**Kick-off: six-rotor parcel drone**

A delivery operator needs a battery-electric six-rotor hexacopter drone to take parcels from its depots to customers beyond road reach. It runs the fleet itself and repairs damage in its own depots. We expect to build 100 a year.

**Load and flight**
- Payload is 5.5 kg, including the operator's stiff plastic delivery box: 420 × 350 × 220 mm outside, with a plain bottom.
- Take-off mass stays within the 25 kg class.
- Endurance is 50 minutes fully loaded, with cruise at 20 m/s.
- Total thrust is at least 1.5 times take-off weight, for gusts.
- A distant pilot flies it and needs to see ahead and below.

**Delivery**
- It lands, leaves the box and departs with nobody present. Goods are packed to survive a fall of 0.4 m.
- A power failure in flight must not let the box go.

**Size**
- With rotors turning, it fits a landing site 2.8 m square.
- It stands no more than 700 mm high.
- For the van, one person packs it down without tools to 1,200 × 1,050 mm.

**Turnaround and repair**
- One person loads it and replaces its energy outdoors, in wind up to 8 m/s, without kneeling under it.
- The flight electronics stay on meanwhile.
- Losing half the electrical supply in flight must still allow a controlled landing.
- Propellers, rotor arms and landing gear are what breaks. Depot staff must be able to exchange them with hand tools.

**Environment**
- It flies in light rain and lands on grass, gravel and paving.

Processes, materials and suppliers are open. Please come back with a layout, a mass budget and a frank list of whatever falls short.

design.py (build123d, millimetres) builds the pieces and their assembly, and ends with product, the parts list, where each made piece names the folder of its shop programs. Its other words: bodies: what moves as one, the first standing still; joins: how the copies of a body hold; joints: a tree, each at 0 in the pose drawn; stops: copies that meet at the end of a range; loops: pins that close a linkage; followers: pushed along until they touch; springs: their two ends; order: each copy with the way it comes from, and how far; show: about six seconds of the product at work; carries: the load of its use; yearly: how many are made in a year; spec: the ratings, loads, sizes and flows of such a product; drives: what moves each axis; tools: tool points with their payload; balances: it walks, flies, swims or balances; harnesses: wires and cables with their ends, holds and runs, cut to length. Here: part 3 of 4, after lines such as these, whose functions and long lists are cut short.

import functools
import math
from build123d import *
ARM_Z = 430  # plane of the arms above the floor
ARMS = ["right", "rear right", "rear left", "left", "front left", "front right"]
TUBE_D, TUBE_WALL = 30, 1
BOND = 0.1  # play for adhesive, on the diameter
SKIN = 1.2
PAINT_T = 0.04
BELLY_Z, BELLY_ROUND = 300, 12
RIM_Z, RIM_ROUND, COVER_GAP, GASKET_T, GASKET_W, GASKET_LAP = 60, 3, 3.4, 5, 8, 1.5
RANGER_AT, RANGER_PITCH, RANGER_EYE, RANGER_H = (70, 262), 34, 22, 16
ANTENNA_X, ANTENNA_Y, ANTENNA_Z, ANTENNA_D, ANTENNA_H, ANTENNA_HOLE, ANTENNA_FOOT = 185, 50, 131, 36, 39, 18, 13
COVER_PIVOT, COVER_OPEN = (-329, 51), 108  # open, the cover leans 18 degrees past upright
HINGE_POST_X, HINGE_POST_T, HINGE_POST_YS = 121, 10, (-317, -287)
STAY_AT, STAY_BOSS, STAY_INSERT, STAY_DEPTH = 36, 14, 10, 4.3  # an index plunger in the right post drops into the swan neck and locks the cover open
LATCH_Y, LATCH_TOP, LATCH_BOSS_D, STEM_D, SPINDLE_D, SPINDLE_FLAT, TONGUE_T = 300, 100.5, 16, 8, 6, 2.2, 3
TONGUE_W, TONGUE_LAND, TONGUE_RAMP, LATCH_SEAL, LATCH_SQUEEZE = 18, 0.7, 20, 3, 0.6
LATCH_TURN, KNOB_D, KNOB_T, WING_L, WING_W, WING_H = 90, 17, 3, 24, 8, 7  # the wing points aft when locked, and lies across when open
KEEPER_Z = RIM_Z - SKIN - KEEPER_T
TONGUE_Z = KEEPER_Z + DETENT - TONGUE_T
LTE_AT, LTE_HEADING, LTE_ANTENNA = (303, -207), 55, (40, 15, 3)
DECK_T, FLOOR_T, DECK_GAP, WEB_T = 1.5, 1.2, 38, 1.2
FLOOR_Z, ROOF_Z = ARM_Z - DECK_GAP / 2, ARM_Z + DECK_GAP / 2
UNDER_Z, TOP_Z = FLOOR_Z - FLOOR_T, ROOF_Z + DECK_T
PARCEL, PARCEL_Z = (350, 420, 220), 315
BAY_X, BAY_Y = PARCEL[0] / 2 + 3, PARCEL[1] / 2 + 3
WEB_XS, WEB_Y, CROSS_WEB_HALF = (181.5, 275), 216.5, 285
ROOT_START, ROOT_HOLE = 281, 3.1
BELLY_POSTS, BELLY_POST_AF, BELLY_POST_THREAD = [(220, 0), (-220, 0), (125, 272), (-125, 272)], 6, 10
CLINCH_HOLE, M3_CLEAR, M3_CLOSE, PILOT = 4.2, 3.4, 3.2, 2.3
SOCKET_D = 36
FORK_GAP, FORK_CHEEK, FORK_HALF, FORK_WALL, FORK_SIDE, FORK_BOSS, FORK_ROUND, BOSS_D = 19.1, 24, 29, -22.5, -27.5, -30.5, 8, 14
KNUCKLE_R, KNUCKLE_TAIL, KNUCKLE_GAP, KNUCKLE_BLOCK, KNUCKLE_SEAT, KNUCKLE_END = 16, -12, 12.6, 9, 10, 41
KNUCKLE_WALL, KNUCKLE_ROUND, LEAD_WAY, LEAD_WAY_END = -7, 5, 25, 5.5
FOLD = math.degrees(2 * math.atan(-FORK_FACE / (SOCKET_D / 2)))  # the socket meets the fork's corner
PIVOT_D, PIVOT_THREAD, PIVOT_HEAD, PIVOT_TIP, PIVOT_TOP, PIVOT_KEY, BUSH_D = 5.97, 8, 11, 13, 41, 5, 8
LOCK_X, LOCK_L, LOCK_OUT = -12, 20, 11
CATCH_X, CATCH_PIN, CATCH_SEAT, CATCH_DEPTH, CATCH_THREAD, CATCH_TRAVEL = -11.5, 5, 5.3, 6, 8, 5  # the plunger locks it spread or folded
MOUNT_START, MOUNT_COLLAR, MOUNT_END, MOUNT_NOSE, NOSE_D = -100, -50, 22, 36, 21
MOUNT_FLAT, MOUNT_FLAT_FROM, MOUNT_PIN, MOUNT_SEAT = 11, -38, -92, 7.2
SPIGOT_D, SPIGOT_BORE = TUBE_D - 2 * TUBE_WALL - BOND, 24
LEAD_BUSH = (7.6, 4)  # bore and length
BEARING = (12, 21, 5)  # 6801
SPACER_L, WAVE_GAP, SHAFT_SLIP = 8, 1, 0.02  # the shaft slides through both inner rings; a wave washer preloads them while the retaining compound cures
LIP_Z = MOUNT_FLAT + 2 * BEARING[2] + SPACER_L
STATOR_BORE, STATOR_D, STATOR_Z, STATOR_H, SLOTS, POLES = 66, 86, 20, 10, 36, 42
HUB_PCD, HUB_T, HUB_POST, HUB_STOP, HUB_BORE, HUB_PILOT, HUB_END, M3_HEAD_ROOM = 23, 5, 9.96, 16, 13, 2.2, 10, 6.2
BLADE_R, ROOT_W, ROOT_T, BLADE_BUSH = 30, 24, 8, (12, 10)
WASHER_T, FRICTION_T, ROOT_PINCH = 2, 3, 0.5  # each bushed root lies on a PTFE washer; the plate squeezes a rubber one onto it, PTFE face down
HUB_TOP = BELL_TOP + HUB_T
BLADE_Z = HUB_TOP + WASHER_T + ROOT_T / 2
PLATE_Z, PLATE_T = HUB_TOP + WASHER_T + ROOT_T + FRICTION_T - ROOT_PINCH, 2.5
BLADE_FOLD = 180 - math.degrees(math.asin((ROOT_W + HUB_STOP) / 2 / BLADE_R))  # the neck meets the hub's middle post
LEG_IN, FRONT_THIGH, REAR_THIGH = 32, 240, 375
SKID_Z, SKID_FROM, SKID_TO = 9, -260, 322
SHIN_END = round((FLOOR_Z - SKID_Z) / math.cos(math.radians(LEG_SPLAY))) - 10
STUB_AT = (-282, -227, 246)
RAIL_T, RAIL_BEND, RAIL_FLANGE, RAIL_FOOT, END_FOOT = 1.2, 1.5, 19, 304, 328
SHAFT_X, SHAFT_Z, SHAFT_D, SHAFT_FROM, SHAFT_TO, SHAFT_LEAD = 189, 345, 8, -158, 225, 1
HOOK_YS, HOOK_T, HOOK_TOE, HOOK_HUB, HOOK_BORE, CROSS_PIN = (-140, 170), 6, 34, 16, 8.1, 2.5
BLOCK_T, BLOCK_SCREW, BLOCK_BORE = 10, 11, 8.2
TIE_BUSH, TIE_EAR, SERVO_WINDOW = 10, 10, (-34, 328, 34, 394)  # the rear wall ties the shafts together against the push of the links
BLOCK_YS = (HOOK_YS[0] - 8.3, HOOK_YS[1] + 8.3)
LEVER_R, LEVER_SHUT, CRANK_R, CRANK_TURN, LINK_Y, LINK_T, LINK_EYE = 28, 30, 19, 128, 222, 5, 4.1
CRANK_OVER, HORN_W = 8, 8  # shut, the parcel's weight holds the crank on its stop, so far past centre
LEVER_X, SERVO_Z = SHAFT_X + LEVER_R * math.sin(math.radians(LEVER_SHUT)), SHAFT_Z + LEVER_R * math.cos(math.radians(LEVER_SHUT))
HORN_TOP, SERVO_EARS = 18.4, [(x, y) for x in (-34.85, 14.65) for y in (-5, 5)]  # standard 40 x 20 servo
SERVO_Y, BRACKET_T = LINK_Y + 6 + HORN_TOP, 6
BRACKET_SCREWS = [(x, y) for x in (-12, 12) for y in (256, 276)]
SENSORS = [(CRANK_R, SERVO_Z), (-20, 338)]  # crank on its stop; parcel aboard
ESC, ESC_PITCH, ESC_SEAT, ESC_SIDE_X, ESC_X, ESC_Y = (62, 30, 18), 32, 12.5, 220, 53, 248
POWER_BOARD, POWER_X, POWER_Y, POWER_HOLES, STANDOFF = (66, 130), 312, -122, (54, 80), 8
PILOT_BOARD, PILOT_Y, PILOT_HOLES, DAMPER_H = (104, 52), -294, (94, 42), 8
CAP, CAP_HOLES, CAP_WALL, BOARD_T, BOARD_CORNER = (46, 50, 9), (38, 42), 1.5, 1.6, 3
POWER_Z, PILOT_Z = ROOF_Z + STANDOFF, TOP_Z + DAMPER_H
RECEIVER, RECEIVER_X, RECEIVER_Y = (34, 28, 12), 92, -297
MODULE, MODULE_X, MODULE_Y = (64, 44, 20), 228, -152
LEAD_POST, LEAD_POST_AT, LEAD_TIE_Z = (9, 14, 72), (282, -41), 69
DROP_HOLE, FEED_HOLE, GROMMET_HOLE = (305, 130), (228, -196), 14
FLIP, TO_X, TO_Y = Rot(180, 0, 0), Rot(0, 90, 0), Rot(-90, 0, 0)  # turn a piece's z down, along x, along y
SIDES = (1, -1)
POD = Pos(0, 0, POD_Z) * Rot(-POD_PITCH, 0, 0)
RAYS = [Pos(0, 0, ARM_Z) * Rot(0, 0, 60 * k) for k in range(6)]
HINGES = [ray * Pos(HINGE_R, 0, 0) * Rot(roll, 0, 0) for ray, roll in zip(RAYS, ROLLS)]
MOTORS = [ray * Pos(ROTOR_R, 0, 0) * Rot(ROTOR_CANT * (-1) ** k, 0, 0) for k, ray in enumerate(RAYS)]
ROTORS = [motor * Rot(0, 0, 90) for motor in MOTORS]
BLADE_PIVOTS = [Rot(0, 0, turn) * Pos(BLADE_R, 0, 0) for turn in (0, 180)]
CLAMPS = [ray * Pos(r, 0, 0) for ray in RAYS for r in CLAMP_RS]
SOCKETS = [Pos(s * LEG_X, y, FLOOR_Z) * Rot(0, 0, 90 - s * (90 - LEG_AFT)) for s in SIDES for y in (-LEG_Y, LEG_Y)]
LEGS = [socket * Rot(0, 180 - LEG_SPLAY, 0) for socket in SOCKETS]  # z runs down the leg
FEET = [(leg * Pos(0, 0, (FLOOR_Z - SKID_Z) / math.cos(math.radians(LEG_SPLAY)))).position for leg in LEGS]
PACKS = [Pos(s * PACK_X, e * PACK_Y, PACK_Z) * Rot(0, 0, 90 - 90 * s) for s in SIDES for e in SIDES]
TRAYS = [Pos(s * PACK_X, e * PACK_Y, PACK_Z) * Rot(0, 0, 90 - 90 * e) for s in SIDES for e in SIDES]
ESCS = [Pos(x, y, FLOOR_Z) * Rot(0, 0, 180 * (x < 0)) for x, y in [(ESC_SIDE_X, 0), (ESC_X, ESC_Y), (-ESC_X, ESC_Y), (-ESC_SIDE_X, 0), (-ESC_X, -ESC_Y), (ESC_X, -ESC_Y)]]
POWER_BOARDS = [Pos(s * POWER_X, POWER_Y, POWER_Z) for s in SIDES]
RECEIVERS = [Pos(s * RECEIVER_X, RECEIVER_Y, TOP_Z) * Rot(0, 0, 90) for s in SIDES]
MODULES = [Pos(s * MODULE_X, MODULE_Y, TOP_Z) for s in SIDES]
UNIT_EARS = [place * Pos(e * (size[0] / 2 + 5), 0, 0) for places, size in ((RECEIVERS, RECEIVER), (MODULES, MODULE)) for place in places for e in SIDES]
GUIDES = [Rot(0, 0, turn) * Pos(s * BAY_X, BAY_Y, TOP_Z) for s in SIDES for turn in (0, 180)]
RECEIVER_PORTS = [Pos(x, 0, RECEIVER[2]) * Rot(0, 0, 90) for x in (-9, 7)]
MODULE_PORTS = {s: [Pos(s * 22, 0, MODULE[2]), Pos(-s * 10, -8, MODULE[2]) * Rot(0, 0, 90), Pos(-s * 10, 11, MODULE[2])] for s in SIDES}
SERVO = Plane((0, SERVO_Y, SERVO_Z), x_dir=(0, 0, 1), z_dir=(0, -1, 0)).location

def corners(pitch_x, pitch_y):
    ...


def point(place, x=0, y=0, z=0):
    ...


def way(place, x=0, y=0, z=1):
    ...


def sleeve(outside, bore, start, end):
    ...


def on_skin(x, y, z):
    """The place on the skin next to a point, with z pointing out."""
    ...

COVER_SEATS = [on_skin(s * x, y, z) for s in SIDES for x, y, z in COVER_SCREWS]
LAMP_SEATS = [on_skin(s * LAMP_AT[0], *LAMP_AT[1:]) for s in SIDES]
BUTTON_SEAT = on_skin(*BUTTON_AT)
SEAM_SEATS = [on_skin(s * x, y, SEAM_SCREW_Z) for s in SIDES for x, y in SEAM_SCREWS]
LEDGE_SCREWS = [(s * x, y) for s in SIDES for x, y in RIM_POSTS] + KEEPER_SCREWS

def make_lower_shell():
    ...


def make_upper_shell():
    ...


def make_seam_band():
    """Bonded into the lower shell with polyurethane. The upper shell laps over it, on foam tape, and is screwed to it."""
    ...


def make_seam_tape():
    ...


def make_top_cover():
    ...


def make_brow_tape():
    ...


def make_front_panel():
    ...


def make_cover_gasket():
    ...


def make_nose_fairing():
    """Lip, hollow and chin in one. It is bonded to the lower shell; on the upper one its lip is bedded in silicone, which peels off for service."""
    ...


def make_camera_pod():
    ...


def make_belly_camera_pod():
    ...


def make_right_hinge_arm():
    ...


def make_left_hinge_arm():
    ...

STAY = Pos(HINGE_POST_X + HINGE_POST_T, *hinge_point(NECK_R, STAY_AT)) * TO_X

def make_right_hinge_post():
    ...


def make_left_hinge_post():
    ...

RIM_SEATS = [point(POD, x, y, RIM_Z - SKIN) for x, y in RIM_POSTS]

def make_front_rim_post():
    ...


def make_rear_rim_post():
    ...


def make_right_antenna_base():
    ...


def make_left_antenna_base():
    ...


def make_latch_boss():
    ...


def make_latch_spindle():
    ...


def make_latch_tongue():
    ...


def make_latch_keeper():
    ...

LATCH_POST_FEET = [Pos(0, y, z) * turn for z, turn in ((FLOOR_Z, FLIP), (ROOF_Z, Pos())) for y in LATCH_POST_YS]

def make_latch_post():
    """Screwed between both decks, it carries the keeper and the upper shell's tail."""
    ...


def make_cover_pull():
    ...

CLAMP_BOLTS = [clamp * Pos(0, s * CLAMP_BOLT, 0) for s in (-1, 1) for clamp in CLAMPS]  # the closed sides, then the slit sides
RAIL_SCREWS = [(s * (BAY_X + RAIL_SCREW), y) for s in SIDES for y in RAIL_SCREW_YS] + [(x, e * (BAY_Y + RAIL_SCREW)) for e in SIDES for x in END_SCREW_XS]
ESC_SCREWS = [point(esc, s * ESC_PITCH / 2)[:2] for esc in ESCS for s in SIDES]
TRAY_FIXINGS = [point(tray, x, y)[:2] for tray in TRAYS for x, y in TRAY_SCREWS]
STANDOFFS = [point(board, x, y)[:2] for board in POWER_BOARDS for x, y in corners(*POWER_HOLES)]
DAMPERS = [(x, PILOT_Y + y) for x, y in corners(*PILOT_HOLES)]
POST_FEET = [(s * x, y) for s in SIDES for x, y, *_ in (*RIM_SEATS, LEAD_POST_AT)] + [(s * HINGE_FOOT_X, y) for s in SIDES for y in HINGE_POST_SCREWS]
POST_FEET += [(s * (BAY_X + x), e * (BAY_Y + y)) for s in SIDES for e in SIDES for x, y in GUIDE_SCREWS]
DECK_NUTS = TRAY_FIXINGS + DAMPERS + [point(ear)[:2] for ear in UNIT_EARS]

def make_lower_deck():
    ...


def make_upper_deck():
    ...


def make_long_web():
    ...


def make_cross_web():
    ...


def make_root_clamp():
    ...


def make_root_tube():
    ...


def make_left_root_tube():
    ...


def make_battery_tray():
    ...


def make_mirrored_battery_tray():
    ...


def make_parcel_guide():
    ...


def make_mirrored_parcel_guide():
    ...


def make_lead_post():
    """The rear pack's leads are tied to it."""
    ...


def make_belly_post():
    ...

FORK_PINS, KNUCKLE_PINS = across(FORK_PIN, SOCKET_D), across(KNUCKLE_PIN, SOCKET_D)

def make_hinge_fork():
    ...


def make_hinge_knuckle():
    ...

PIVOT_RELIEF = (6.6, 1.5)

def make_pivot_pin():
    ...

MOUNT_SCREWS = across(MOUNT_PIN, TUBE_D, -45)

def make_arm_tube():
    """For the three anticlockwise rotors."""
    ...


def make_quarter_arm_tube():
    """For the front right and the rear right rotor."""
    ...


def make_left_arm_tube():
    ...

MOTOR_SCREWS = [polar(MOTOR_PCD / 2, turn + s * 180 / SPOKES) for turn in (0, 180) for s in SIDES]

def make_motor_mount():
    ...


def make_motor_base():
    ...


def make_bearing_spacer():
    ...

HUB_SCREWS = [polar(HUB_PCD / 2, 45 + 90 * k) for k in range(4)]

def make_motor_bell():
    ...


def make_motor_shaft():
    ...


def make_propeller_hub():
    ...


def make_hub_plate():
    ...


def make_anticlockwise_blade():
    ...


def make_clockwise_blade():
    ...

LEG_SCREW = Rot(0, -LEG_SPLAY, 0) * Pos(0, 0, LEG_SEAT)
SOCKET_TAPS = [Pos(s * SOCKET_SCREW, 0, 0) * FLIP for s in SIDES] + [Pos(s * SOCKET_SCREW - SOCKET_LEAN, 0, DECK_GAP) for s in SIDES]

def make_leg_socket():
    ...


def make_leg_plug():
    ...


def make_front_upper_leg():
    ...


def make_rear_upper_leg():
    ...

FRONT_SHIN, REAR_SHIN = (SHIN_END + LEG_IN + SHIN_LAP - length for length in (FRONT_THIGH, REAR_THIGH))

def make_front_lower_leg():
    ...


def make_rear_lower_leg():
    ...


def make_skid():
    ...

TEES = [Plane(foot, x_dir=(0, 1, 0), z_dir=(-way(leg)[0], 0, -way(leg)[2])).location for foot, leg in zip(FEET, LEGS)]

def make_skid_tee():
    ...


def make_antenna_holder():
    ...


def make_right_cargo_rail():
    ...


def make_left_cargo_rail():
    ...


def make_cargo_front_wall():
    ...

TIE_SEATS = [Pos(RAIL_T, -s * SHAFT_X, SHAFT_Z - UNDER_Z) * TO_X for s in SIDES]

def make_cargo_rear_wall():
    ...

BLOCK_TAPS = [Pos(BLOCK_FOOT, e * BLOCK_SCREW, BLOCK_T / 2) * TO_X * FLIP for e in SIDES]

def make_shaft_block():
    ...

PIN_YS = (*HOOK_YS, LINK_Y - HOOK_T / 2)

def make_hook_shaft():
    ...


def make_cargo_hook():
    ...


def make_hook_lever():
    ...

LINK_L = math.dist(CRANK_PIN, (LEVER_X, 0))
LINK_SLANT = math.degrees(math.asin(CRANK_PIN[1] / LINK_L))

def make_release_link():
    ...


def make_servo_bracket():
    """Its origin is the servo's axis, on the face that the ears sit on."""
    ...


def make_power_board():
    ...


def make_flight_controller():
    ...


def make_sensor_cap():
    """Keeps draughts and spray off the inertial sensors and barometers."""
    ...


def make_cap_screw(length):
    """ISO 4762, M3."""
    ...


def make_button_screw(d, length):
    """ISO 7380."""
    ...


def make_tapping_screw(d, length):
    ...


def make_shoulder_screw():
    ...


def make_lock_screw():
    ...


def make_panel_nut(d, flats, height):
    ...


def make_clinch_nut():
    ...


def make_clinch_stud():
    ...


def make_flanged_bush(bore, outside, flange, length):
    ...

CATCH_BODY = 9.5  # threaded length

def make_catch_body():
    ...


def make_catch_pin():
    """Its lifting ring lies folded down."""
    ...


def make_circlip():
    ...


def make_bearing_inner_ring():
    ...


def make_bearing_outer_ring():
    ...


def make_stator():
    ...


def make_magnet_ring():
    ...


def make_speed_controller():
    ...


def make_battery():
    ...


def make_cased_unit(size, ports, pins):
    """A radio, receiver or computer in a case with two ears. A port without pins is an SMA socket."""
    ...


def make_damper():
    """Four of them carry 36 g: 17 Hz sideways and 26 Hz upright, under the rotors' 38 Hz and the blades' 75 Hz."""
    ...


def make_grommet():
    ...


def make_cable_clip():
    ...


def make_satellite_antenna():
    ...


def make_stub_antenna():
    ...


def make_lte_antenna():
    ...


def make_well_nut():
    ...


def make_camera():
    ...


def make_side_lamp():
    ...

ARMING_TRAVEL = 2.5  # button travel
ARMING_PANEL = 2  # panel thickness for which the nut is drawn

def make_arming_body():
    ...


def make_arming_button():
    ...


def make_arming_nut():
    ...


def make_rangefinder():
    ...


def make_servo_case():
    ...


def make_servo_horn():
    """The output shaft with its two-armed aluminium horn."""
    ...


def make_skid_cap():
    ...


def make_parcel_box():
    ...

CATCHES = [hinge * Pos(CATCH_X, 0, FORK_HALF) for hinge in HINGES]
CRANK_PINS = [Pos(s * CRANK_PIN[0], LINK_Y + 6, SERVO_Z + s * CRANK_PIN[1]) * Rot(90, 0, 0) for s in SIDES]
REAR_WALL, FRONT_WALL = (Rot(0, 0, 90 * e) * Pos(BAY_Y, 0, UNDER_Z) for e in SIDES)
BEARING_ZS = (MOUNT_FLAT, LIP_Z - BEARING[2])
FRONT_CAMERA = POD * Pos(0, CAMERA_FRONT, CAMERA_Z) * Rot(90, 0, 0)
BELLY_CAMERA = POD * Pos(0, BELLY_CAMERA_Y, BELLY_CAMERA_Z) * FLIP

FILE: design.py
LATCH = POD * Pos(0, LATCH_Y, TONGUE_Z)
COVER_CATCH = POD * STAY * Rot(0, 0, -120)
LTE = POD * Pos(*LTE_AT, RIM_Z) * Rot(0, 0, LTE_HEADING)
ROOT_TUBES = ["Root tube-1", "Root tube-2", "Root tube-3", "Left root tube-1", "Root tube-4", "Root tube-5"]
ARM_TUBES = ["Arm tube-1", "Quarter arm tube-1", "Arm tube-2", "Left arm tube-1", "Arm tube-3", "Quarter arm tube-2"]
PACK_TRAYS = ["Battery tray-1", "Mirrored battery tray-1", "Mirrored battery tray-2", "Battery tray-2"]
COVER_PINS = [POD * Pos(s * HINGE_POST_X, *COVER_PIVOT) * Rot(0, -90 * s, 0) for s in SIDES]
GROMMETS = [Pos(s * x, y, z) for z in (FLOOR_Z - DECK_T, ROOF_Z) for s in SIDES for x, y in (DROP_HOLE, FEED_HOLE)]


def under_cover(x, y, dx, dy):
    """A place on the cover's inner face, its x heading toward (x + dx, y + dy)."""
    here, there = on_skin(x, y, 120), on_skin(x + dx, y + dy, 120)
    normal = Vector(way(here))
    return POD * Plane(here.position, x_dir=normal.cross(there.position - here.position).cross(normal), z_dir=normal).location * Pos(0, 0, -SKIN - BOND)


COAX_WAYS = [[under_cover(s * x, y, s * dx, dy) for x, y, dx, dy in [(178, -15, -0.2, -1), (171, -90, -0.3, -1), (108, -205, -0.3, -1), (74, -293, -1, -0.5)]] for s in SIDES]


def on_shaft(side, y, thickness):
    """A flat piece centred at y on a hook shaft, its x pointing outboard."""
    return Pos(side * SHAFT_X, y, SHAFT_Z) * Rot(0, 0, 90 - 90 * side) * Rot(90, 0, 0) * Pos(0, 0, -thickness / 2)


if __name__ == "__main__":
    m3x6, m3x8, m4x10, tapping = make_button_screw(3, 6), make_button_screw(3, 8), make_button_screw(4, 10), make_tapping_screw(2.9, 9.5)
    m3x4, large_washer = make_button_screw(3, 4), sleeve(9, 3.2, 0, 0.8)
    clinch_nut, shoulder_screw, camera = make_clinch_nut(), make_shoulder_screw(), make_camera()

    def copies(piece, places):
        return [place * piece for place in places]

    assembly = Compound(children=[
        Pos(0, 0, UNDER_Z) * make_lower_deck(),  # Lower deck-1
        Pos(0, 0, ROOF_Z) * make_upper_deck(),  # Upper deck-1
        *copies(make_long_web(), [Pos(s * x - WEB_T / 2, 0, ARM_Z) * Plane.YZ.location for s in SIDES for x in WEB_XS]),  # Long web
        *copies(make_cross_web(), [Pos(0, e * WEB_Y + WEB_T / 2, ARM_Z) * Plane.XZ.location for e in SIDES]),  # Cross web
        *copies(make_root_clamp(), CLAMPS),  # Root clamp
        *copies(make_cap_screw(45), [bolt * Pos(0, 0, TOP_Z - ARM_Z) for bolt in CLAMP_BOLTS]),  # Clamp bolt
        *copies(clinch_nut, [bolt * Pos(0, 0, UNDER_Z - ARM_Z) * FLIP for bolt in CLAMP_BOLTS]),  # Clamp nut
        *copies(m3x8, [clamp * Pos(0, 0, TOP_Z - ARM_Z) for clamp in CLAMPS[::2]]),  # Clocking screw
        *copies(clinch_nut, [Pos(x, y, FLOOR_Z) for x, y in RAIL_SCREWS]),  # Rail nut
        *copies(clinch_nut, [Pos(x, y, ROOF_Z) * FLIP for x, y in DECK_NUTS]),  # Deck nut
        *copies(clinch_nut, [Pos(x, y, UNDER_Z) * FLIP for x, y in ESC_SCREWS]),  # Controller nut
        *copies(make_lead_post(), [Pos(s * LEAD_POST_AT[0], LEAD_POST_AT[1], TOP_Z) for s in SIDES]),  # Lead post
        *copies(make_grommet(), GROMMETS),  # Grommet
        *copies(make_battery_tray(), TRAYS[::3]),  # Battery tray
        *copies(make_mirrored_battery_tray(), TRAYS[1:3]),  # Mirrored battery tray
        *copies(make_parcel_guide(), GUIDES[:2]),  # Parcel guide
        *copies(make_mirrored_parcel_guide(), GUIDES[2:]),  # Mirrored parcel guide
        *copies(m3x8, [Pos(x, y, TOP_Z + 3) for x, y in TRAY_FIXINGS]),  # Tray screw
        *copies(make_battery(), PACKS),  # Battery

        *copies(make_root_tube(), HINGES[:3] + HINGES[4:]),  # Root tube
        HINGES[3] * make_left_root_tube(),  # Left root tube-1
        *copies(make_flanged_bush(LEAD_WAY, TUBE_D - 2 * TUBE_WALL, TUBE_D - 0.5, 5), [ray * Pos(ROOT_START, 0, 0) * TO_X * FLIP for ray in RAYS]),  # Root bush
        *copies(make_hinge_fork(), HINGES),  # Hinge fork
        *copies(make_hinge_knuckle(), HINGES),  # Hinge knuckle
        *copies(make_pivot_pin(), [hinge * Rot(turn, 0, 0) for hinge in HINGES for turn in (0, 180)]),  # Pivot pin
        *copies(make_flanged_bush(6, BUSH_D, 12, 6), [hinge * Rot(turn, 0, 0) * Pos(0, 0, SOCKET_D / 2) for hinge in HINGES for turn in (0, 180)]),  # Pivot bush
        *copies(make_lock_screw(), [hinge * Pos(LOCK_X, KNUCKLE_TAIL - LOCK_L, 0) * Rot(90, 0, 0) for hinge in HINGES]),  # Lock screw
        *copies(make_catch_body(), [*CATCHES, COVER_CATCH]),  # Catch body
        *copies(make_catch_pin(), [*CATCHES, COVER_CATCH * Pos(0, 0, STAY_DEPTH)]),  # Catch pin
        *copies(make_arm_tube(), MOTORS[::2]),  # Arm tube
        *copies(make_quarter_arm_tube(), MOTORS[1::4]),  # Quarter arm tube
        MOTORS[3] * make_left_arm_tube(),  # Left arm tube-1
        *copies(m3x4, [hinge * seat for hinge in HINGES for seat in FORK_PINS + KNUCKLE_PINS]),  # Tube screw
        *copies(make_motor_mount(), MOTORS),  # Motor mount
        *copies(make_button_screw(3, 4), [motor * seat for motor in MOTORS for seat in MOUNT_SCREWS]),  # Mount screw
        *copies(sleeve(SPIGOT_BORE, LEAD_BUSH[0], 0, LEAD_BUSH[1]), [motor * Pos(MOUNT_START, 0, 0) * TO_X for motor in MOTORS]),  # Lead bush
        *copies(make_motor_base(), MOTORS),  # Motor base
        *copies(make_cap_screw(10), [motor * Pos(x, y, MOUNT_SEAT) * FLIP for motor in MOTORS for x, y in MOTOR_SCREWS]),  # Motor screw
        *copies(make_stator(), MOTORS),  # Stator
        *copies(make_bearing_outer_ring(), [motor * Pos(0, 0, z) for motor in MOTORS for z in BEARING_ZS]),  # Bearing outer ring
        *copies(make_bearing_inner_ring(), [motor * Pos(0, 0, z) for motor in MOTORS for z in BEARING_ZS]),  # Bearing inner ring
        *copies(make_bearing_spacer(), [motor * Pos(0, 0, MOUNT_FLAT + BEARING[2]) for motor in MOTORS]),  # Bearing spacer
        *copies(sleeve(15.8, 12.2, 0, WAVE_GAP), [rotor * Pos(0, 0, LIP_Z) for rotor in ROTORS]),  # Bearing spring
        *copies(make_motor_shaft(), ROTORS),  # Motor shaft
        *copies(make_circlip(), [rotor * Pos(0, 0, MOUNT_FLAT - 1) for rotor in ROTORS]),  # Circlip
        *copies(make_motor_bell(), ROTORS),  # Motor bell
        *copies(make_magnet_ring(), ROTORS),  # Magnet ring
        *copies(make_propeller_hub(), ROTORS),  # Propeller hub
        *copies(m3x8, [rotor * Pos(x, y, HUB_TOP - 1) for rotor in ROTORS for x, y in HUB_SCREWS]),  # Hub screw
        *copies(sleeve(2 * HUB_END, 10.5, 0, WASHER_T), [rotor * pivot * Pos(0, 0, HUB_TOP) for rotor in ROTORS for pivot in BLADE_PIVOTS]),  # Blade washer
        *copies(sleeve(2 * HUB_END, 11, -FRICTION_T, 0), [rotor * pivot * Pos(0, 0, PLATE_Z) for rotor in ROTORS for pivot in BLADE_PIVOTS]),  # Friction washer
        *copies(sleeve(*BLADE_BUSH, -3.5, 3.5), [rotor * pivot * Pos(0, 0, BLADE_Z) for rotor in ROTORS for pivot in BLADE_PIVOTS]),  # Blade bush
        *copies(make_anticlockwise_blade(), [rotor * pivot * Pos(0, 0, BLADE_Z) for rotor in ROTORS[::2] for pivot in BLADE_PIVOTS]),  # Anticlockwise blade
        *copies(make_clockwise_blade(), [rotor * pivot * Pos(0, 0, BLADE_Z) for rotor in ROTORS[1::2] for pivot in BLADE_PIVOTS]),  # Clockwise blade
        *copies(make_hub_plate(), [rotor * Pos(0, 0, PLATE_Z) for rotor in ROTORS]),  # Hub plate
        *copies(m4x10, [rotor * pivot * Pos(0, 0, PLATE_Z + PLATE_T) for rotor in ROTORS for pivot in BLADE_PIVOTS]),  # Blade screw

        *copies(make_leg_socket(), SOCKETS),  # Leg socket

        *copies(m3x6, [socket * tap * Pos(0, 0, DECK_T if tap.position.Z else FLOOR_T) for tap in SOCKET_TAPS for socket in SOCKETS]),  # Socket screw
        *copies(make_front_upper_leg(), [leg * Pos(0, 0, -LEG_IN) for leg in LEGS[::2]]),  # Front upper leg
        *copies(make_rear_upper_leg(), [leg * Pos(0, 0, -LEG_IN) for leg in LEGS[1::2]]),  # Rear upper leg
        *copies(make_leg_plug(), [leg * Pos(0, 0, -LEG_IN) for leg in LEGS]),  # Leg plug
        *copies(m4x10, [socket * LEG_SCREW for socket in SOCKETS]),  # Leg screw
        *copies(make_front_lower_leg(), [leg * Pos(0, 0, SHIN_END - FRONT_SHIN) for leg in LEGS[::2]]),  # Front lower leg
        *copies(make_rear_lower_leg(), [leg * Pos(0, 0, SHIN_END - REAR_SHIN) for leg in LEGS[1::2]]),  # Rear lower leg
        *copies(make_skid_tee(), TEES),  # Skid tee
        *copies(make_skid(), [Pos(foot.X, SKID_FROM, SKID_Z) * TO_Y for foot in FEET[::2]]),  # Skid
        *copies(make_skid_cap(), [Pos(foot.X, y, SKID_Z) * Rot(turn, 0, 0) for foot in FEET[::2] for y, turn in ((SKID_FROM, 90), (SKID_TO, -90))]),  # Skid cap
        Pos(*STUB_AT) * make_antenna_holder(),  # Antenna holder-1
        Pos(*STUB_AT) * make_stub_antenna(),  # Stub antenna-1

        POD * make_lower_shell(),  # Lower shell-1
        POD * make_upper_shell(),  # Upper shell-1
        POD * make_seam_band(),  # Seam band-1
        POD * make_seam_tape(),  # Seam tape-1
        *copies(make_well_nut(), [POD * seat * Pos(0, 0, -SKIN) for seat in SEAM_SEATS]),  # Well nut
        *copies(make_button_screw(3, 12), [POD * seat * Pos(0, 0, PAINT_T) for seat in SEAM_SEATS]),  # Seam screw
        POD * make_nose_fairing(),  # Nose fairing-1
        POD * make_front_panel(),  # Front panel-1
        POD * make_top_cover(),  # Top cover-1
        POD * Pos(0, 0, RIM_Z) * make_cover_gasket(),  # Cover gasket-1
        POD * make_brow_tape(),  # Brow tape-1
        POD * make_cover_pull(),  # Cover pull-1
        POD * make_right_hinge_arm(),  # Right hinge arm-1
        POD * make_left_hinge_arm(),  # Left hinge arm-1
        POD * make_right_hinge_post(),  # Right hinge post-1
        POD * make_left_hinge_post(),  # Left hinge post-1
        *copies(shoulder_screw, COVER_PINS),  # Cover pivot screw
        *copies(sleeve(4, 3, -6, 0), COVER_PINS),  # Post insert
        COVER_CATCH * sleeve(STAY_INSERT, CATCH_THREAD, -HINGE_POST_T, 0),  # Catch insert-1
        *copies(sleeve(5, 4, -6, 0), [POD * seat * Pos(0, 0, -SKIN - 0.3) for seat in COVER_SEATS]),  # Arm insert
        *copies(sleeve(12, 4.3, 0, 1), [POD * seat for seat in COVER_SEATS]),  # Cover washer
        *copies(m4x10, [POD * seat * Pos(0, 0, 1) for seat in COVER_SEATS]),  # Cover screw
        POD * make_latch_boss(),  # Latch boss-1
        Pos() * make_latch_post(),  # Latch post-1
        *copies(tapping, [foot * Pos(0, 0, DECK_T if foot.position.Z > ARM_Z else FLOOR_T) for foot in LATCH_POST_FEET]),  # Latch post screw
        POD * Pos(0, 0, KEEPER_Z) * make_latch_keeper(),  # Latch keeper-1
        LATCH * make_latch_spindle(),  # Latch spindle-1
        LATCH * make_latch_tongue(),  # Latch tongue-1
        LATCH * FLIP * sleeve(7, 3.2, 0, 0.5),  # Tongue washer-1
        LATCH * FLIP * Pos(0, 0, 0.5) * m3x6,  # Tongue screw-1
        POD * Pos(0, LATCH_Y, LATCH_TOP) * sleeve(13, STEM_D, 0, LATCH_SEAL),  # Latch seal-1
        POD * make_right_antenna_base(),  # Right antenna base-1
        POD * make_left_antenna_base(),  # Left antenna base-1
        *copies(make_satellite_antenna(), [POD * Pos(s * ANTENNA_X, ANTENNA_Y, ANTENNA_Z) for s in SIDES]),  # Satellite antenna
        *copies(make_panel_nut(12, 15, 3), [POD * Pos(s * ANTENNA_X, ANTENNA_Y, ANTENNA_Z - ANTENNA_FOOT) * FLIP for s in SIDES]),  # Antenna nut
        *copies(make_cable_clip(), COAX_WAYS[0] + COAX_WAYS[1]),  # Cable clip
        *copies(make_front_rim_post(), [Pos(s * RIM_SEATS[0][0], RIM_SEATS[0][1], TOP_Z) for s in SIDES]),  # Front rim post
        *copies(make_rear_rim_post(), [Pos(s * RIM_SEATS[1][0], RIM_SEATS[1][1], TOP_Z) for s in SIDES]),  # Rear rim post
        *copies(tapping, [Pos(x, y, ROOF_Z) * FLIP for x, y in POST_FEET]),  # Post screw
        *copies(large_washer, [POD * Pos(x, y, RIM_Z) for x, y in LEDGE_SCREWS]),  # Rim washer
        *copies(tapping, [POD * Pos(x, y, RIM_Z + 0.8) for x, y in LEDGE_SCREWS]),  # Rim screw
        *copies(make_clinch_stud(), [Pos(x, y, FLOOR_Z) * FLIP for x, y in BELLY_POSTS]),  # Belly stud
        *copies(make_belly_post(), [Pos(x, y, BELLY_Z + SKIN) for x, y in BELLY_POSTS]),  # Belly post
        *copies(large_washer, [Pos(x, y, BELLY_Z - PAINT_T) * FLIP for x, y in BELLY_POSTS]),  # Belly washer
        *copies(m3x8, [Pos(x, y, BELLY_Z - PAINT_T - 0.8) * FLIP for x, y in BELLY_POSTS]),  # Belly screw
        FRONT_CAMERA * make_camera_pod(),  # Camera pod-1
        BELLY_CAMERA * make_belly_camera_pod(),  # Belly camera pod-1
        *copies(camera, [FRONT_CAMERA, BELLY_CAMERA]),  # Camera
        *copies(make_side_lamp(), [POD * seat for seat in LAMP_SEATS]),  # Side lamp
        POD * BUTTON_SEAT * make_arming_body(),  # Arming switch-1
        POD * BUTTON_SEAT * make_arming_button(),  # Arming button-1
        POD * BUTTON_SEAT * Pos(0, 0, ARMING_PANEL - SKIN - 0.3) * make_arming_nut(),  # Arming switch nut-1
        Pos(*RANGER_AT, BELLY_Z + SKIN) * make_rangefinder(),  # Rangefinder-1
        *copies(m3x6, [Pos(RANGER_AT[0] + s * RANGER_PITCH / 2, RANGER_AT[1], BELLY_Z - PAINT_T) * FLIP for s in SIDES]),  # Rangefinder screw

        Pos(BAY_X, 0, UNDER_Z) * make_right_cargo_rail(),  # Right cargo rail-1
        Rot(0, 0, 180) * Pos(BAY_X, 0, UNDER_Z) * make_left_cargo_rail(),  # Left cargo rail-1
        FRONT_WALL * make_cargo_front_wall(),  # Cargo front wall-1
        REAR_WALL * make_cargo_rear_wall(),  # Cargo rear wall-1
        *copies(make_flanged_bush(SHAFT_D + 0.05, TIE_BUSH, 15, 5.5), [REAR_WALL * seat for seat in TIE_SEATS]),  # Shaft bush
        *copies(m3x6, [Pos(x, y, UNDER_Z - RAIL_T) * FLIP for x, y in RAIL_SCREWS]),  # Rail screw
        *copies(make_shaft_block(), [on_shaft(s, y, BLOCK_T) for s in SIDES for y in BLOCK_YS]),  # Shaft block
        *copies(make_button_screw(3, 10), [on_shaft(s, y, BLOCK_T) * tap * Pos(0, 0, RAIL_T) for s in SIDES for y in BLOCK_YS for tap in BLOCK_TAPS]),  # Block screw
        *copies(make_hook_shaft(), [Pos(s * SHAFT_X, 0, SHAFT_Z) * TO_Y for s in SIDES]),  # Hook shaft
        *copies(make_cargo_hook(), [on_shaft(s, y, HOOK_T) for s in SIDES for y in HOOK_YS]),  # Cargo hook
        *copies(make_hook_lever(), [on_shaft(s, PIN_YS[2], HOOK_T) for s in SIDES]),  # Hook lever
        *copies(sleeve(CROSS_PIN, 1.5, -8, 8), [Pos(s * SHAFT_X, y, SHAFT_Z) * TO_X for s in SIDES for y in PIN_YS]),  # Spring pin
        *copies(make_release_link(), [Pos(s * LEVER_X, LINK_Y + 0.5, SERVO_Z) * Rot(0, LINK_SLANT, 0) * Pos(-s * LINK_L / 2, 0, 0) * TO_Y for s in SIDES]),  # Release link
        *copies(shoulder_screw, CRANK_PINS),  # Crank pin
        *copies(shoulder_screw, [Pos(s * LEVER_X, LINK_Y, SERVO_Z) * TO_Y for s in SIDES]),  # Lever pin
        Pos(0, SERVO_Y, SERVO_Z) * make_servo_bracket(),  # Servo bracket-1
        *copies(tapping, [Pos(x, y, FLOOR_Z) for x, y in BRACKET_SCREWS]),  # Bracket screw
        SERVO * make_servo_case(),  # Servo case-1
        SERVO * Rot(0, 0, 90 + CRANK_OVER) * make_servo_horn(),  # Servo horn-1
        *copies(tapping, [SERVO * Pos(x, y, 2.5) for x, y in SERVO_EARS]),  # Servo screw
        *copies(sleeve(8, 0, 0, 30), [Pos(x, SERVO_Y - 10, z) * TO_Y for x, z in SENSORS]),  # Cargo sensor
        *copies(make_panel_nut(8, 13, 4), [Pos(x, SERVO_Y + y, z) * TO_Y for y in (-4, BRACKET_T) for x, z in SENSORS]),  # Sensor nut
        Pos(0, 0, PARCEL_Z) * make_parcel_box(),  # Parcel box-1

        *copies(make_speed_controller(), ESCS),  # Speed controller
        *copies(make_cap_screw(16), [Pos(x, y, FLOOR_Z + ESC_SEAT) for x, y in ESC_SCREWS]),  # Controller screw
        *copies(make_power_board(), POWER_BOARDS),  # Power board
        *copies(sleeve(CLINCH_HOLE, 3, 0, STANDOFF), [Pos(x, y, ROOF_Z) for x, y in STANDOFFS]),  # Standoff
        *copies(m3x6, [Pos(x, y, POWER_Z + BOARD_T) for x, y in STANDOFFS]),  # Board screw
        Pos(0, PILOT_Y, PILOT_Z) * make_flight_controller(),  # Flight controller-1
        Pos(0, PILOT_Y, PILOT_Z + BOARD_T) * make_sensor_cap(),  # Sensor cap-1
        *copies(make_tapping_screw(2.2, 6.5), [Pos(x, PILOT_Y + y, PILOT_Z) * FLIP for x, y in corners(*CAP_HOLES)]),  # Cap screw
        *copies(make_damper(), [Pos(x, y, TOP_Z) for x, y in DAMPERS]),  # Damper
        *copies(m3x4, [Pos(x, y, PILOT_Z + BOARD_T) for x, y in DAMPERS]),  # Damper screw
        *copies(make_cased_unit(RECEIVER, RECEIVER_PORTS, (4, 0)), RECEIVERS),  # Satellite receiver
        MODULES[0] * make_cased_unit(MODULE, MODULE_PORTS[1], (6, 8, 0)),  # Video computer-1
        LTE * make_lte_antenna(),  # LTE antenna-1
        MODULES[1] * make_cased_unit(MODULE, MODULE_PORTS[-1], (6, 0)),  # Radio-1
        *copies(m3x8, [ear * Pos(0, 0, 3) for ear in UNIT_EARS]),  # Unit screw
    ])


# ================================================================ product


def some(piece, first, count=1):
    return [f"{piece}-{first + k}" for k in range(count)]


def of_arm(k, *pieces, each=1):
    return [name for piece in pieces for name in some(piece, each * k + 1, each)]


def blades_of(k):
    return of_arm(k // 2, "Clockwise blade" if k % 2 else "Anticlockwise blade", each=2)


def made(material, finish, *names):
    return {name: {"folder": name.lower().replace(" ", "_"), "material": material, "finish": finish} for name in names}


def bought(what, *names, **more):
    return {name: {"bought": what, **more} for name in names}


def thread(male, d, pitch, start, end):
    return {"male": male, "d": d, "pitch": pitch, "from": start, "to": end}


def put(names, come=(0, 0, 1), travel=30):
    return {"put": [names] if isinstance(names, str) else names, "from": list(come), "travel": travel}


def group(name, first, *steps):
    return {"group": name, "steps": [{"put": [first]}, *steps]}


BLACK, GREY, CARBON, NYLON, STEEL = "#26262a anodised", "#77767e paint", "#38383d anodised", "#2b2b2e plastic", "blackened steel"
BELOW, HANDS = (0, 0, -1), ("Right", "Left")
MOTOR = "frameless outer-rotor brushless motor 8610, 100 rpm/V, 44 V 1200 W"
SERVO_UNIT = "sealed digital servo 40 x 20 with a two-armed aluminium horn, 7.4 V, 3.2 N m, 3 A at stall"
CATCH = "compact index plunger M8 x 1 with lifting ring, hardened pin 5, travel 5, sprung 5 to 12 N"
SWITCH = "panel push button 16 mm, latching, flush, sealed, gold contacts, 0.1 A"

# Screws in metal are set with medium thread locker; cover screws, antennas, cameras and the arming switch are bedded in silicone.
# Blades are paired within 0.1 g; each bell with its magnet ring, and then each whole rotor, is balanced to G6.3 with epoxy putty.
pieces = {
    **made("ASA", GREY, "Lower shell", "Upper shell", "Top cover"),
    **made("ASA", "black plastic", "Seam band"),
    **made("PA12", GREY, "Front panel"),
    **made("PA12", NYLON, "Mirrored battery tray", "Parcel guide", "Mirrored parcel guide", "Latch post"),
    **made("stainless steel 304", "stainless steel", "Latch keeper"),
    **made("ASA", "#1e1e22 paint", "Nose fairing"),
    **made("foam", "black", "Cover gasket"),  # soft cellular EPDM
    **made("PA12", NYLON, "Camera pod", "Belly camera pod", "Front rim post", "Rear rim post", "Latch boss", "Cover pull", "Battery tray", "Lead post", "Skid tee", "Antenna holder", "Servo bracket", "Sensor cap"),
    **made("PA12", NYLON, *[f"{hand} {piece}" for hand in HANDS for piece in ("hinge arm", "hinge post", "antenna base")]),
    **made("PA6-GF30", "#333338 plastic", "Anticlockwise blade", "Clockwise blade"),
    **made("acetal (POM)", "white plastic", "Shaft block"),
    **made("aluminium 6061-T6", CARBON, "Lower deck", "Upper deck", "Long web", "Cross web"),
    **made("aluminium 6061-T6", BLACK, "Motor mount", "Motor base", "Motor bell", "Latch spindle"),
    **made("aluminium 6061-T6", "aluminium", "Root clamp", "Leg socket", "Leg plug", "Bearing spacer", "Belly post", "Latch tongue", "Cargo hook", "Hook lever", "Release link"),
    **made("aluminium 7075-T6", BLACK, "Hinge fork", "Hinge knuckle", "Propeller hub", "Hub plate", "Hook shaft"),
    **made("aluminium 7075-T6", CARBON, "Root tube", "Left root tube", "Arm tube", "Quarter arm tube", "Left arm tube", "Front upper leg", "Rear upper leg", "Front lower leg", "Rear lower leg", "Skid"),
    **made("aluminium 5052-H32", "aluminium", "Right cargo rail", "Left cargo rail", "Cargo front wall", "Cargo rear wall"),
    **made("stainless steel 420", STEEL, "Pivot pin"),
    **made("stainless steel 420", "stainless steel", "Motor shaft"),
    **made("FR4", "green", "Power board", "Flight controller"),
    **bought("ISO4762 M3x45", "Clamp bolt", finish="stainless steel"),
    **bought("ISO4762 M3x16", "Controller screw", finish="stainless steel"),
    **bought("ISO4762 M3x10", "Motor screw", finish="stainless steel"),
    **bought("ISO7380 M3x4", "Mount screw", "Tube screw", "Damper screw", finish=STEEL),
    **bought("ISO7380 M3x12", "Seam screw", finish=STEEL),
    **bought("rubber well nut M3, 6.2 x 10", "Well nut", material="rubber EPDM", finish="black rubber", grams=0.6, flexible=True, threads=[thread(False, 3, 0.5, [0, 0, -5], [0, 0, -10])]),
    **bought("self-adhesive EPDM foam tape 3 x 1.2", "Seam tape", material="foam", finish="black", grams=1),
    **bought("large washer ISO 7093 M3, 3.2 x 9 x 0.8", "Rim washer", "Belly washer", material="stainless steel 304", finish="stainless steel", grams=0.35),
    **bought("ISO7380 M3x6", "Socket screw", "Tongue screw", "Rangefinder screw", "Rail screw", "Board screw", finish="stainless steel"),
    **bought("ISO7380 M3x8", "Clocking screw", "Tray screw", "Hub screw", "Belly screw", "Unit screw", finish="stainless steel"),
    **bought("ISO7380 M3x10", "Block screw", finish="stainless steel"),
    **bought("ISO7380 M4x10", "Blade screw", finish=STEEL),
    **bought("ISO7380 M4x10", "Cover screw", "Leg screw", finish="stainless steel"),
    **bought("TAPPING 2.9x9.5", "Post screw", "Latch post screw", "Rim screw", "Bracket screw", "Servo screw"),
    **bought("TAPPING 2.2x6.5", "Cap screw"),
    **bought("CLINCH M3", "Clamp nut", "Rail nut", "Deck nut", "Controller nut"),
    **bought("STUD M3x10", "Belly stud"),
    **bought("STANDOFF M3x8", "Standoff"),
    **bought("INSERT M3x6", "Post insert"),
    **bought("INSERT M4x6", "Arm insert"),
    **bought("knurled heat-set insert M8 x 1, 10 x 10", "Catch insert", material="brass", finish="brass", grams=2.9, threads=[thread(False, CATCH_THREAD, 1, [0, 0, 0], [0, 0, -HINGE_POST_T])]),
    **bought("ISO7089 M3", "Tongue washer"),
    **bought("rubber sealing washer 8 x 13 x 3", "Latch seal", material="rubber EPDM", finish="black rubber", grams=0.3),
    **bought("self-adhesive EPDM foam tape 5 x 3", "Brow tape", material="foam", finish="black", grams=0.6),
    **bought("PTFE washer 10.5 x 20 x 2", "Blade washer", material="PTFE", finish="black plastic", grams=1),
    **bought("EPDM washer 11 x 20 x 3, 50 Shore A, one face clad with 0.25 PTFE", "Friction washer", material="rubber EPDM", finish="black rubber", grams=0.8),
    **bought("wrapped plain bush 10 x 12 x 7, bronze with PTFE lining", "Blade bush", material="phosphor bronze", finish="bronze", grams=1.8),
    **bought("wave spring washer 12.2 x 15.8, free length 2, 25 N at 1", "Bearing spring", material="stainless spring steel 301", finish="stainless steel", grams=0.2),
    **bought("BEARING 6801", "Bearing outer ring", "Bearing inner ring"),  # with rubber seals, 2RS
    **bought("large washer ISO 7093 M4, 4.3 x 12 x 1", "Cover washer", material="stainless steel 304", finish="stainless steel", grams=0.8),
    **bought("shoulder screw 4 x 6, M3, 12.9", "Cover pivot screw", "Crank pin", "Lever pin", material="alloy steel 12.9", finish=STEEL, grams=1.7, threads=[thread(True, 3, 0.5, [0, 0, -1.5], [0, 0, -7])]),
    **bought("thumb screw M6 x 20 with a six-lobed nylon knob 28 x 7 and a locking patch", "Lock screw", material="stainless steel 303", finish=STEEL, grams=10, threads=[thread(True, 6, 1, [0, 0, 0], [0, 0, -20])]),
    **bought("flanged plain bush 6 x 8 x 6, flange 12, bronze with PTFE lining", "Pivot bush", material="phosphor bronze", finish="bronze", grams=1.5),
    **bought("flanged plain bush 8 x 10 x 5.5, flange 15, plastic", "Shaft bush", material="filled pa6 with solid lubricant", finish="dark grey plastic", grams=0.37),
    **bought("plastic edge bush for the end of a 30 x 1 tube", "Root bush", material="PA6", finish="black plastic", grams=0.8),
    **bought(CATCH, "Catch body", material="stainless steel 303", finish=STEEL, grams=4, threads=[thread(True, CATCH_THREAD, 1, [0, 0, 0], [0, 0, -CATCH_BODY])]),
    **bought(CATCH, "Catch pin", material="hardened stainless steel", finish=STEEL, grams=7),
    **bought("shaft circlip DIN 471 12 x 1, groove 11.5 x 1.1", "Circlip", material="spring steel", finish=STEEL, grams=0.5, flexible=True),
    **bought("spring pin ISO 8752 2.5 x 16", "Spring pin", material="spring steel", finish=STEEL, grams=0.4),
    **bought("rubber grommet for a 14 mm hole, 14 x 10, 1.5 mm panel", "Grommet", material="rubber", finish="black rubber", grams=0.8, flexible=True),
    **bought("slit rubber sealing insert of an M32 cable gland, 24 x 4", "Lead bush", material="rubber EPDM", finish="black rubber", grams=1.8),
    **bought("self-adhesive cable clip for 2 mm", "Cable clip", material="PA6", finish="black plastic", grams=0.1),
    **bought("rubber end cap for 14 mm tube", "Skid cap", material="rubber EPDM", finish="black rubber", grams=2),
    **bought("waisted silicone gel mount 8 x 8 M3, stud and tapped hole, 0.1 N/mm in shear, 0.25 N/mm along", "Damper", material="silicone", finish="black rubber", grams=1.6, threads=[thread(True, 3, 0.5, [0, 0, 0], [0, 0, -5]), thread(False, 3, 0.5, [0, 0, DAMPER_H], [0, 0, 4])]),
    **bought(MOTOR, "Stator", material="copper on electrical steel", finish="#4a2c1c paint", grams=165),
    **bought(MOTOR, "Magnet ring", material="steel with neodymium magnets", finish=STEEL, grams=78),
    **bought("potted brushless speed controller 60 A, 6 to 14 cells", "Speed controller", material="aluminium", finish="#3b4a66 paint", grams=70),
    **bought("lithium polymer battery pack 6S 22.2 V 20000 mAh, with protection board (short-circuit cut-off), thermistor socket, keyway and anti-spark XT90 socket", "Battery", material="PC", finish="#1d2733 plastic", grams=1825),
    **bought("GNSS receiver module L1 and L6, 5 V 0.7 W", "Satellite receiver", material="aluminium", finish="aluminium", grams=24),
    **bought("helical GNSS antenna with coax lead", "Satellite antenna", material="ASA", finish="#303034 plastic", grams=32, threads=[thread(True, 12, 1, [0, 0, 0], [0, 0, -17])]),
    **bought("thin panel nut M12 x 1", "Antenna nut", material="brass", finish="nickel", grams=2, threads=[thread(False, 12, 1, [0, 0, 0], [0, 0, 3])]),
    **bought("thin panel nut M8 x 1", "Sensor nut", material="brass", finish="nickel", grams=3, threads=[thread(False, 8, 1, [0, 0, 0], [0, 0, 4])]),
    **bought("video computer with LTE modem and remote ID on one SMA socket, 5 V 4 W", "Video computer", material="aluminium", finish="aluminium", grams=85),
    **bought("self-adhesive LTE and 2.4 GHz antenna 40 x 15 with coax lead", "LTE antenna", material="FR4", finish="black plastic", grams=2),
    **bought("2.4 GHz radio modem, 5 V 2 W", "Radio", material="aluminium", finish="aluminium", grams=65),
    **bought("2.4 GHz stub antenna with coax lead", "Stub antenna", material="ASA", finish="black plastic", grams=12),
    **bought("sealed bullet camera 16 x 30, 5 V 0.5 W", "Camera", material="aluminium", finish="#55555e paint", grams=14),
    **bought("self-adhesive LED navigation lamp, smoked lens, 5 V 0.5 W", "Side lamp", material="PC", finish="#18181c plastic", grams=5),
    **bought("laser rangefinder module, 5 V 0.5 W", "Rangefinder", material="PC", finish="black plastic", grams=12, threads=[thread(False, 3, 0.5, [s * RANGER_PITCH / 2, 0, 0], [s * RANGER_PITCH / 2, 0, 7]) for s in SIDES]),
    **bought("optical proximity sensor M8 x 30, 5 V", "Cargo sensor", material="brass", finish="nickel", grams=8, threads=[thread(True, 8, 1, [0, 0, 0], [0, 0, 30])]),
    **bought(SWITCH, "Arming switch", material="stainless steel 304", finish="stainless steel", grams=13.7, threads=[thread(True, 16, 1, [0, 0, 0], [0, 0, -15])]),
    **bought(SWITCH, "Arming button", material="stainless steel 304", finish="red paint", grams=2.3),
    **bought(SWITCH, "Arming switch nut", material="nickel brass", finish="nickel", grams=2.4, threads=[thread(False, 16, 1, [0, 0, -2], [0, 0, -5])]),
    **bought(SERVO_UNIT, "Servo case", material="pa6, glass-filled", finish="black plastic", grams=63.8),
    **bought(SERVO_UNIT, "Servo horn", material="aluminium", finish="aluminium", grams=7, threads=[thread(False, 3, 0.5, [s * CRANK_R, 0, HORN_TOP], [s * CRANK_R, 0, HORN_TOP - 5.5]) for s in SIDES]),
    **bought("delivery box of fluted polypropylene, size 100", "Parcel box", material="PP", finish="#d9d4c5 plastic", grams=330, prop=True),
}
pieces["Pivot pin"]["threads"] = [thread(True, PIVOT_THREAD, 1, [0, 0, FORK_GAP + 0.3], [0, 0, FORK_HALF - PIVOT_RELIEF[1]])]
pieces["Hinge fork"]["threads"] = [thread(False, PIVOT_THREAD, 1, [0, 0, s * FORK_HALF], [0, 0, s * FORK_GAP]) for s in SIDES] + [thread(False, CATCH_THREAD, 1, [CATCH_X, 0, FORK_HALF], [CATCH_X, 0, FORK_GAP])]

bodies = {
    "frame": ["Lower deck-1"],
    "cover": ["Top cover-1", "Cover pull-1", "Latch boss-1", "Latch seal-1", *[f"{hand} {piece}-1" for hand in HANDS for piece in ("hinge arm", "antenna base")], *of_arm(0, "Satellite antenna", "Antenna nut", each=2), *some("Cable clip", 1, 8), *of_arm(0, "Arm insert", "Cover washer", "Cover screw", each=4)],
    "latch": ["Latch spindle-1", "Latch tongue-1", "Tongue washer-1", "Tongue screw-1"],
    "cover catch": ["Catch pin-7"],
    "crank": ["Servo horn-1", *some("Crank pin", 1, 2)],
    "parcel": ["Parcel box-1"],
    "button": ["Arming button-1"],
}
joints = [
    {"name": "cover", "type": "hinge", "on": "frame", "moves": "cover", "at": point(POD, 0, *COVER_PIVOT), "axis": [1, 0, 0], "range": [0, COVER_OPEN], "after": {"cover latch.turn": LATCH_TURN}, "holds_by": ["Catch pin-7", "Right hinge arm-1"]},
    {"name": "cover catch", "type": "slide", "on": "frame", "moves": "cover catch", "at": point(COVER_CATCH), "axis": [1, 0, 0], "range": [-STAY_DEPTH, CATCH_TRAVEL - STAY_DEPTH]},
    {"name": "cover latch", "type": "turn-slide", "on": "cover", "moves": "latch", "at": point(LATCH), "axis": way(POD), "range": {"turn": [0, LATCH_TURN], "slide": [-0.8, 0]}, "holds_by": ["Latch seal-1", "Latch spindle-1"]},
    {"name": "cargo release", "type": "hinge", "on": "frame", "moves": "crank", "at": [0, SERVO_Y, SERVO_Z], "axis": [0, 1, 0], "range": [0, CRANK_TURN]},
    {"name": "parcel drop", "type": "slide", "on": "frame", "moves": "parcel", "at": [0, 0, PARCEL_Z], "axis": [0, 0, -1], "range": [0, PARCEL_Z], "after": {"cargo release": CRANK_TURN}, "loose": True},
    {"name": "arming button", "type": "slide", "on": "frame", "moves": "button", "at": point(POD * BUTTON_SEAT), "axis": way(POD * BUTTON_SEAT, z=-1), "range": [0, ARMING_TRAVEL]},
]
drives = [{"joint": "cargo release", "by": ["Servo case-1", "Servo horn-1"], "rated": 1, "peak": 3.2, "speed": 300}]
stops = [{"joint": "cover", "at": COVER_OPEN, "between": ["Right hinge arm-1", "Right hinge post-1"]}, {"joint": "cargo release", "at": 0, "between": ["Servo horn-1", "Servo bracket-1"]}]
stops += [{"joint": "cover latch.turn", "at": at, "between": ["Latch tongue-1", "Latch boss-1"]} for at in (0, LATCH_TURN)]
followers = [
    {"joint": "cover catch", "between": ["Catch pin-7", "Right hinge arm-1"], "toward": -1},
    {"joint": "cover latch.slide", "between": ["Latch tongue-1", "Latch keeper-1"], "toward": 1},
]
loops = []
joins = [
    *[[nut, "Lower deck-1", "press"] for nut in some("Clamp nut", 1, 24) + some("Controller nut", 1, 12) + some("Rail nut", 1, len(RAIL_SCREWS)) + some("Belly stud", 1, 4)],
    *[[nut, "Upper deck-1", "press"] for nut in some("Deck nut", 1, len(DECK_NUTS)) + some("Standoff", 1, 8)],
    *[[wall, deck, "glue"] for wall in some("Long web", 1, 4) + some("Cross web", 1, 2) for deck in ("Lower deck-1", "Upper deck-1")],
    *[[f"Battery-{n}", tray, "snap"] for n, tray in enumerate(PACK_TRAYS, 1)],
    *[[piece, "Lower shell-1", "glue"] for piece in ("Camera pod-1", "Belly camera pod-1", "Side lamp-1", "Side lamp-2", "Nose fairing-1", "Seam band-1")],
    ["Seam tape-1", "Seam band-1", "glue"],
    ["Catch insert-1", "Right hinge post-1", "press"],
    *[[nut, "Seam band-1", "press"] for nut in some("Well nut", 1, len(SEAM_SEATS))],
    *[[piece, "Upper shell-1", "glue"] for piece in ("Front panel-1", "Cover gasket-1", "Nose fairing-1", "LTE antenna-1")],
    ["Brow tape-1", "Front panel-1", "glue"],
    *[[piece, "Top cover-1", "glue"] for piece in ("Cover pull-1", "Latch boss-1", "Right antenna base-1", "Left antenna base-1", *some("Cable clip", 1, 8))],
    ["Camera-1", "Camera pod-1", "glue"],
    ["Camera-2", "Belly camera pod-1", "glue"],
    ["Stub antenna-1", "Antenna holder-1", "glue"],
    ["Antenna holder-1", "Front upper leg-2", "glue"],
]
arm_steps, propeller_steps, hook_steps, leg_steps, hinge_steps = [], [], [], [], []
FOLDED_BLADE = 93  # both blades lie back along the arm

for k, (arm, hinge, motor, rotor) in enumerate(zip(ARMS, HINGES, MOTORS, ROTORS)):
    n, up, down, out = k + 1, way(motor), way(motor, z=-1), way(motor, 1, 0, 0)
    outer, inner, bushes, pins, mount_screws = (of_arm(k, piece, each=2) for piece in ("Bearing outer ring", "Bearing inner ring", "Pivot bush", "Pivot pin", "Mount screw"))
    washers, blades = of_arm(k, "Blade washer", "Friction washer", each=2), blades_of(k)
    root_name, arm_name, tube_screws = ROOT_TUBES[k], ARM_TUBES[k], of_arm(k, "Tube screw", each=4)
    pinning = [put(screw, way(hinge * seat)) for screw, seat in zip(tube_screws, FORK_PINS + KNUCKLE_PINS)]
    bodies[f"{arm} arm"] = [arm_name, *tube_screws[2:]] + of_arm(k, "Hinge knuckle", "Motor mount", "Lead bush", "Motor base", "Stator", "Bearing spacer") + outer + bushes + mount_screws + of_arm(k, "Motor screw", each=4)
    bodies[f"{arm} rotor"] = of_arm(k, "Motor bell", "Magnet ring", "Motor shaft", "Bearing spring", "Circlip", "Propeller hub", "Hub plate") + inner + washers + of_arm(k, "Hub screw", each=4) + of_arm(k, "Blade screw", each=2)
    bodies[f"{arm} lock"], bodies[f"{arm} catch"] = [f"Lock screw-{n}"], [f"Catch pin-{n}"]
    joints += [
        {"name": f"{arm} lock", "type": "screw", "on": "frame", "moves": f"{arm} lock", "at": point(hinge, LOCK_X, FORK_SIDE), "axis": way(hinge, 0, -1, 0), "pitch": 1, "range": [0, 360 * LOCK_L], "comes_out": True},
        {"name": f"{arm} catch", "type": "slide", "on": "frame", "moves": f"{arm} catch", "at": point(CATCHES[k]), "axis": way(hinge), "range": [0, CATCH_TRAVEL]},
        {"name": f"{arm} fold", "type": "hinge", "on": "frame", "moves": f"{arm} arm", "at": point(hinge), "axis": way(hinge), "range": [0, FOLD], "holds_by": [f"Lock screw-{n}", f"Hinge knuckle-{n}"],
         "after": {f"{arm} lock": 360 * LOCK_OUT, f"{arm} catch": CATCH_TRAVEL, f"{arm} blade 1": FOLDED_BLADE, f"{arm} blade 2": -FOLDED_BLADE}},
        {"name": f"{arm} rotor", "type": "hinge", "on": f"{arm} arm", "moves": f"{arm} rotor", "at": point(motor, z=STATOR_Z), "axis": up},
    ]
    for j, (pivot, wing) in enumerate(zip(BLADE_PIVOTS, blades)):
        name, bush = f"{arm} blade {j + 1}", f"Blade bush-{2 * k + j + 1}"
        bodies[name] = [wing, bush]
        joins.append([bush, wing, "press"])
        propeller_steps.append(group(name, wing, put(bush, up)))
        joints.append({"name": name, "type": "hinge", "on": f"{arm} rotor", "moves": name, "at": point(rotor * pivot, z=BLADE_Z), "axis": up, "range": [-BLADE_FOLD, BLADE_FOLD], "holds_by": [washers[j + 2], wing]})
    stops += [{"joint": f"{arm} fold", "at": at, "between": [f"Hinge knuckle-{n}", f"Hinge fork-{n}"]} for at in (0, FOLD)]
    drives.append({"joint": f"{arm} rotor", "by": [f"Stator-{n}", f"Magnet ring-{n}"], "rated": 1.9, "peak": 3, "speed": 6 * 3300})  # 0.095 N m an amp: 20 A, 32 A; hover takes 1.4 N m at 2260 rpm, 73 N of thrust 2.5 at 3030
    joins += [
        *[[root_name, clamp, "clamp"] for clamp in of_arm(k, "Root clamp", each=2)],
        *[[f"{a}-{n}", f"{b}-{n}", "glue"] for a, b in (("Lead bush", "Motor mount"), ("Stator", "Motor base"), ("Magnet ring", "Motor bell"))],
        *[[bush, f"Hinge knuckle-{n}", "press"] for bush in bushes],
        *[[ring, f"Motor base-{n}", "press"] for ring in outer],
        *[[ring, f"Motor shaft-{n}", "glue"] for ring in inner],
        [f"Motor shaft-{n}", f"Motor bell-{n}", "press"],
        *[[piece, root_name, "glue"] for piece in of_arm(k, "Root bush", "Hinge fork")],
        *[[piece, arm_name, "glue"] for piece in of_arm(k, "Hinge knuckle", "Motor mount")],
    ]
    arm_steps += [
        group(f"{arm} bell", f"Motor bell-{n}", put(f"Magnet ring-{n}", down), put(f"Motor shaft-{n}", up, 40)),
        group(f"{arm} motor", f"Motor base-{n}", put([outer[1], inner[1]], down), put(f"Bearing spacer-{n}", down), put([outer[0], inner[0]], down), put(of_arm(k, "Stator", "Bearing spring"), up), put(f"@{arm} bell", up, 40), put(f"Circlip-{n}", down, 10)),
        group(f"{arm} mount", f"Motor mount-{n}", put(f"@{arm} motor", up), put(of_arm(k, "Motor screw", each=4), down, 40), put(f"Lead bush-{n}", way(motor, -1, 0, 0))),  # the slit bush closes round the threaded leads
        group(f"{arm} root", f"Hinge fork-{n}", *[put(piece, way(hinge, -1, 0, 0), 60) for piece in (root_name, f"Root bush-{n}")], *pinning[:2]),
        group(
            f"{arm} arm", f"Hinge knuckle-{n}", *[put(bush, way(hinge, z=s)) for bush, s in zip(bushes, SIDES)],
            put(arm_name, out, 40), *pinning[2:], put(f"@{arm} mount", out, 60), *[put(screw, way(motor * seat)) for screw, seat in zip(mount_screws, MOUNT_SCREWS)],
            put(f"@{arm} root", way(hinge, -1, -0.2, 0), 70), put(of_arm(k, "Catch body", "Catch pin"), way(hinge)),
            *[put(pin, way(hinge, z=s)) for pin, s in zip(pins, SIDES)], put(f"Lock screw-{n}", way(hinge, 0, -1, 0)),
        ),
        put(f"@{arm} arm", out, 130),
    ]
    propeller_steps += [put(f"Propeller hub-{n}", up), put(of_arm(k, "Hub screw", each=4), up), put(washers[:2], up), *[put(f"@{arm} blade {j}", up) for j in (1, 2)], put(washers[2:], up), put(f"Hub plate-{n}", up), put(of_arm(k, "Blade screw", each=2), up)]
